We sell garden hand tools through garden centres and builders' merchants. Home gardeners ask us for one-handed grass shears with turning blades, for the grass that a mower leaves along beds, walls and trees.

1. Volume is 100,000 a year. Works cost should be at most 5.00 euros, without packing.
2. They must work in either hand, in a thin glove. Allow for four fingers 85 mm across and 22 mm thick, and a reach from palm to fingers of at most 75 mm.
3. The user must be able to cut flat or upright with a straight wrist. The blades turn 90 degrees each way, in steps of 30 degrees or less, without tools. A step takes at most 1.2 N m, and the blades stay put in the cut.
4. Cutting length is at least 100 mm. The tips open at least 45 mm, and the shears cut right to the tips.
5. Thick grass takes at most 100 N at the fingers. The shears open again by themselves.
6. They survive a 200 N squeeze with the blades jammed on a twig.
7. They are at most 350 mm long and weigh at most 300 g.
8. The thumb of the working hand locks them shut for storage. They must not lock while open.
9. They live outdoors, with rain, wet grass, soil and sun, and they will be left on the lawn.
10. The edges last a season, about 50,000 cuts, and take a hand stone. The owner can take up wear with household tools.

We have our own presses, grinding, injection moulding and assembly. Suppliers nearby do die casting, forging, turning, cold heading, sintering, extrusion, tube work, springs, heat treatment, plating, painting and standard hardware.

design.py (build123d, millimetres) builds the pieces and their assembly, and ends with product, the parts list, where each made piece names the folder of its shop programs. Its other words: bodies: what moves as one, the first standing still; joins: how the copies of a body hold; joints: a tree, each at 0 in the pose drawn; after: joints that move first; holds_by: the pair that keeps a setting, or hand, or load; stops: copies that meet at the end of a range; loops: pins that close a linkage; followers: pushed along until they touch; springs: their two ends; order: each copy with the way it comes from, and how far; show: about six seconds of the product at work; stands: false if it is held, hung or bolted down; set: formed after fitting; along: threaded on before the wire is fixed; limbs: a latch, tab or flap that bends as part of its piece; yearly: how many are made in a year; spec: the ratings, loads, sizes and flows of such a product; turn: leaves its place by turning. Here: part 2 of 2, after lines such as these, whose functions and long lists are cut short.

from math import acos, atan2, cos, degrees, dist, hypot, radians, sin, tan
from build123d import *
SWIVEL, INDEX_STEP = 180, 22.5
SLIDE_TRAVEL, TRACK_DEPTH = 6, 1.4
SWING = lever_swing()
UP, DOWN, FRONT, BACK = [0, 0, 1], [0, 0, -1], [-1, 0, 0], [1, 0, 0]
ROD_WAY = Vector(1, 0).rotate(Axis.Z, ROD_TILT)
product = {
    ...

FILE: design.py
    "order": [
        {"put": ["Body-1"]},
        {"group": "lever", "steps": [
            {"put": ["Cross pin-1"]},
            {"put": ["Lock nut-1"], "from": ROD_WAY, "travel": 15},
            {"put": ["Loop lever-1"], "from": UP, "travel": 25}]},
        {"put": ["@lever"], "from": [1, -0.5, 0], "travel": 60},
        {"put": ["Handle pin-1"], "from": UP, "travel": 30},
        {"put": ["Pin washer-1"], "from": DOWN, "travel": 10},
        {"put": ["Lock slide-1"], "from": [-1, 1, 0], "travel": 30},
        {"group": "head", "steps": [{"put": ["Swivel head-1"]}, {"put": ["Lock nut-2"], "from": BACK, "travel": 50}]},
        {"put": ["@head"], "from": FRONT, "travel": 35},
        {"put": ["Keeper pin-1"], "from": DOWN, "travel": 30},
        {"put": ["Return spring-1"], "from": FRONT, "travel": 50},
        {"group": "plunger", "steps": [{"put": ["Plunger-1"]}, {"put": ["Blade pin-1"], "from": DOWN, "travel": 20}]},
        {"put": ["@plunger"], "from": FRONT, "travel": 45},  # greased
        {"put": ["Pull rod-1"], "from": -ROD_WAY, "travel": 80},
        {"put": ["Fixed blade-1"], "from": DOWN, "travel": 15},
        {"put": ["Tang screw-1", "Tang screw-2"], "from": DOWN, "travel": 15},
        {"put": ["Moving blade-1"], "from": DOWN, "travel": 15},
        {"put": ["Thrust washer-1"], "from": DOWN, "travel": 15},
        {"put": ["Blade spring-1"], "from": DOWN, "travel": 15},
        {"put": ["Pivot bolt-1"], "from": DOWN, "travel": 25},
    ],
    "show": [
        {"move": {"squeeze": SWING}, "seconds": 0.5}, {"move": {"squeeze": 0}, "seconds": 0.5},
        {"move": {"squeeze": SWING}, "seconds": 0.5}, {"move": {"squeeze": 0}, "seconds": 0.5},
        {"move": {"swivel": SWIVEL / 2}, "seconds": 1.5},
        {"move": {"squeeze": SWING}, "seconds": 0.5}, {"move": {"squeeze": 0}, "seconds": 0.5},
        {"move": {"squeeze": SWING}, "seconds": 0.6}, {"move": {"lock": SLIDE_TRAVEL}, "seconds": 0.9},
    ],
    "stands": False,
    "spec": {
        "size": [315, None, None],
        "use": "hand tool, outdoor",
        "work": [{"drive": "squeeze", "by": "hand", "out": "cut", "travel": 28, "newtons": 2000}],  # N mm, for 80 N at mid-loop
        "loads": [{"joint": "squeeze", "newtons": 200}],  # a full squeeze on a twig
    },
}
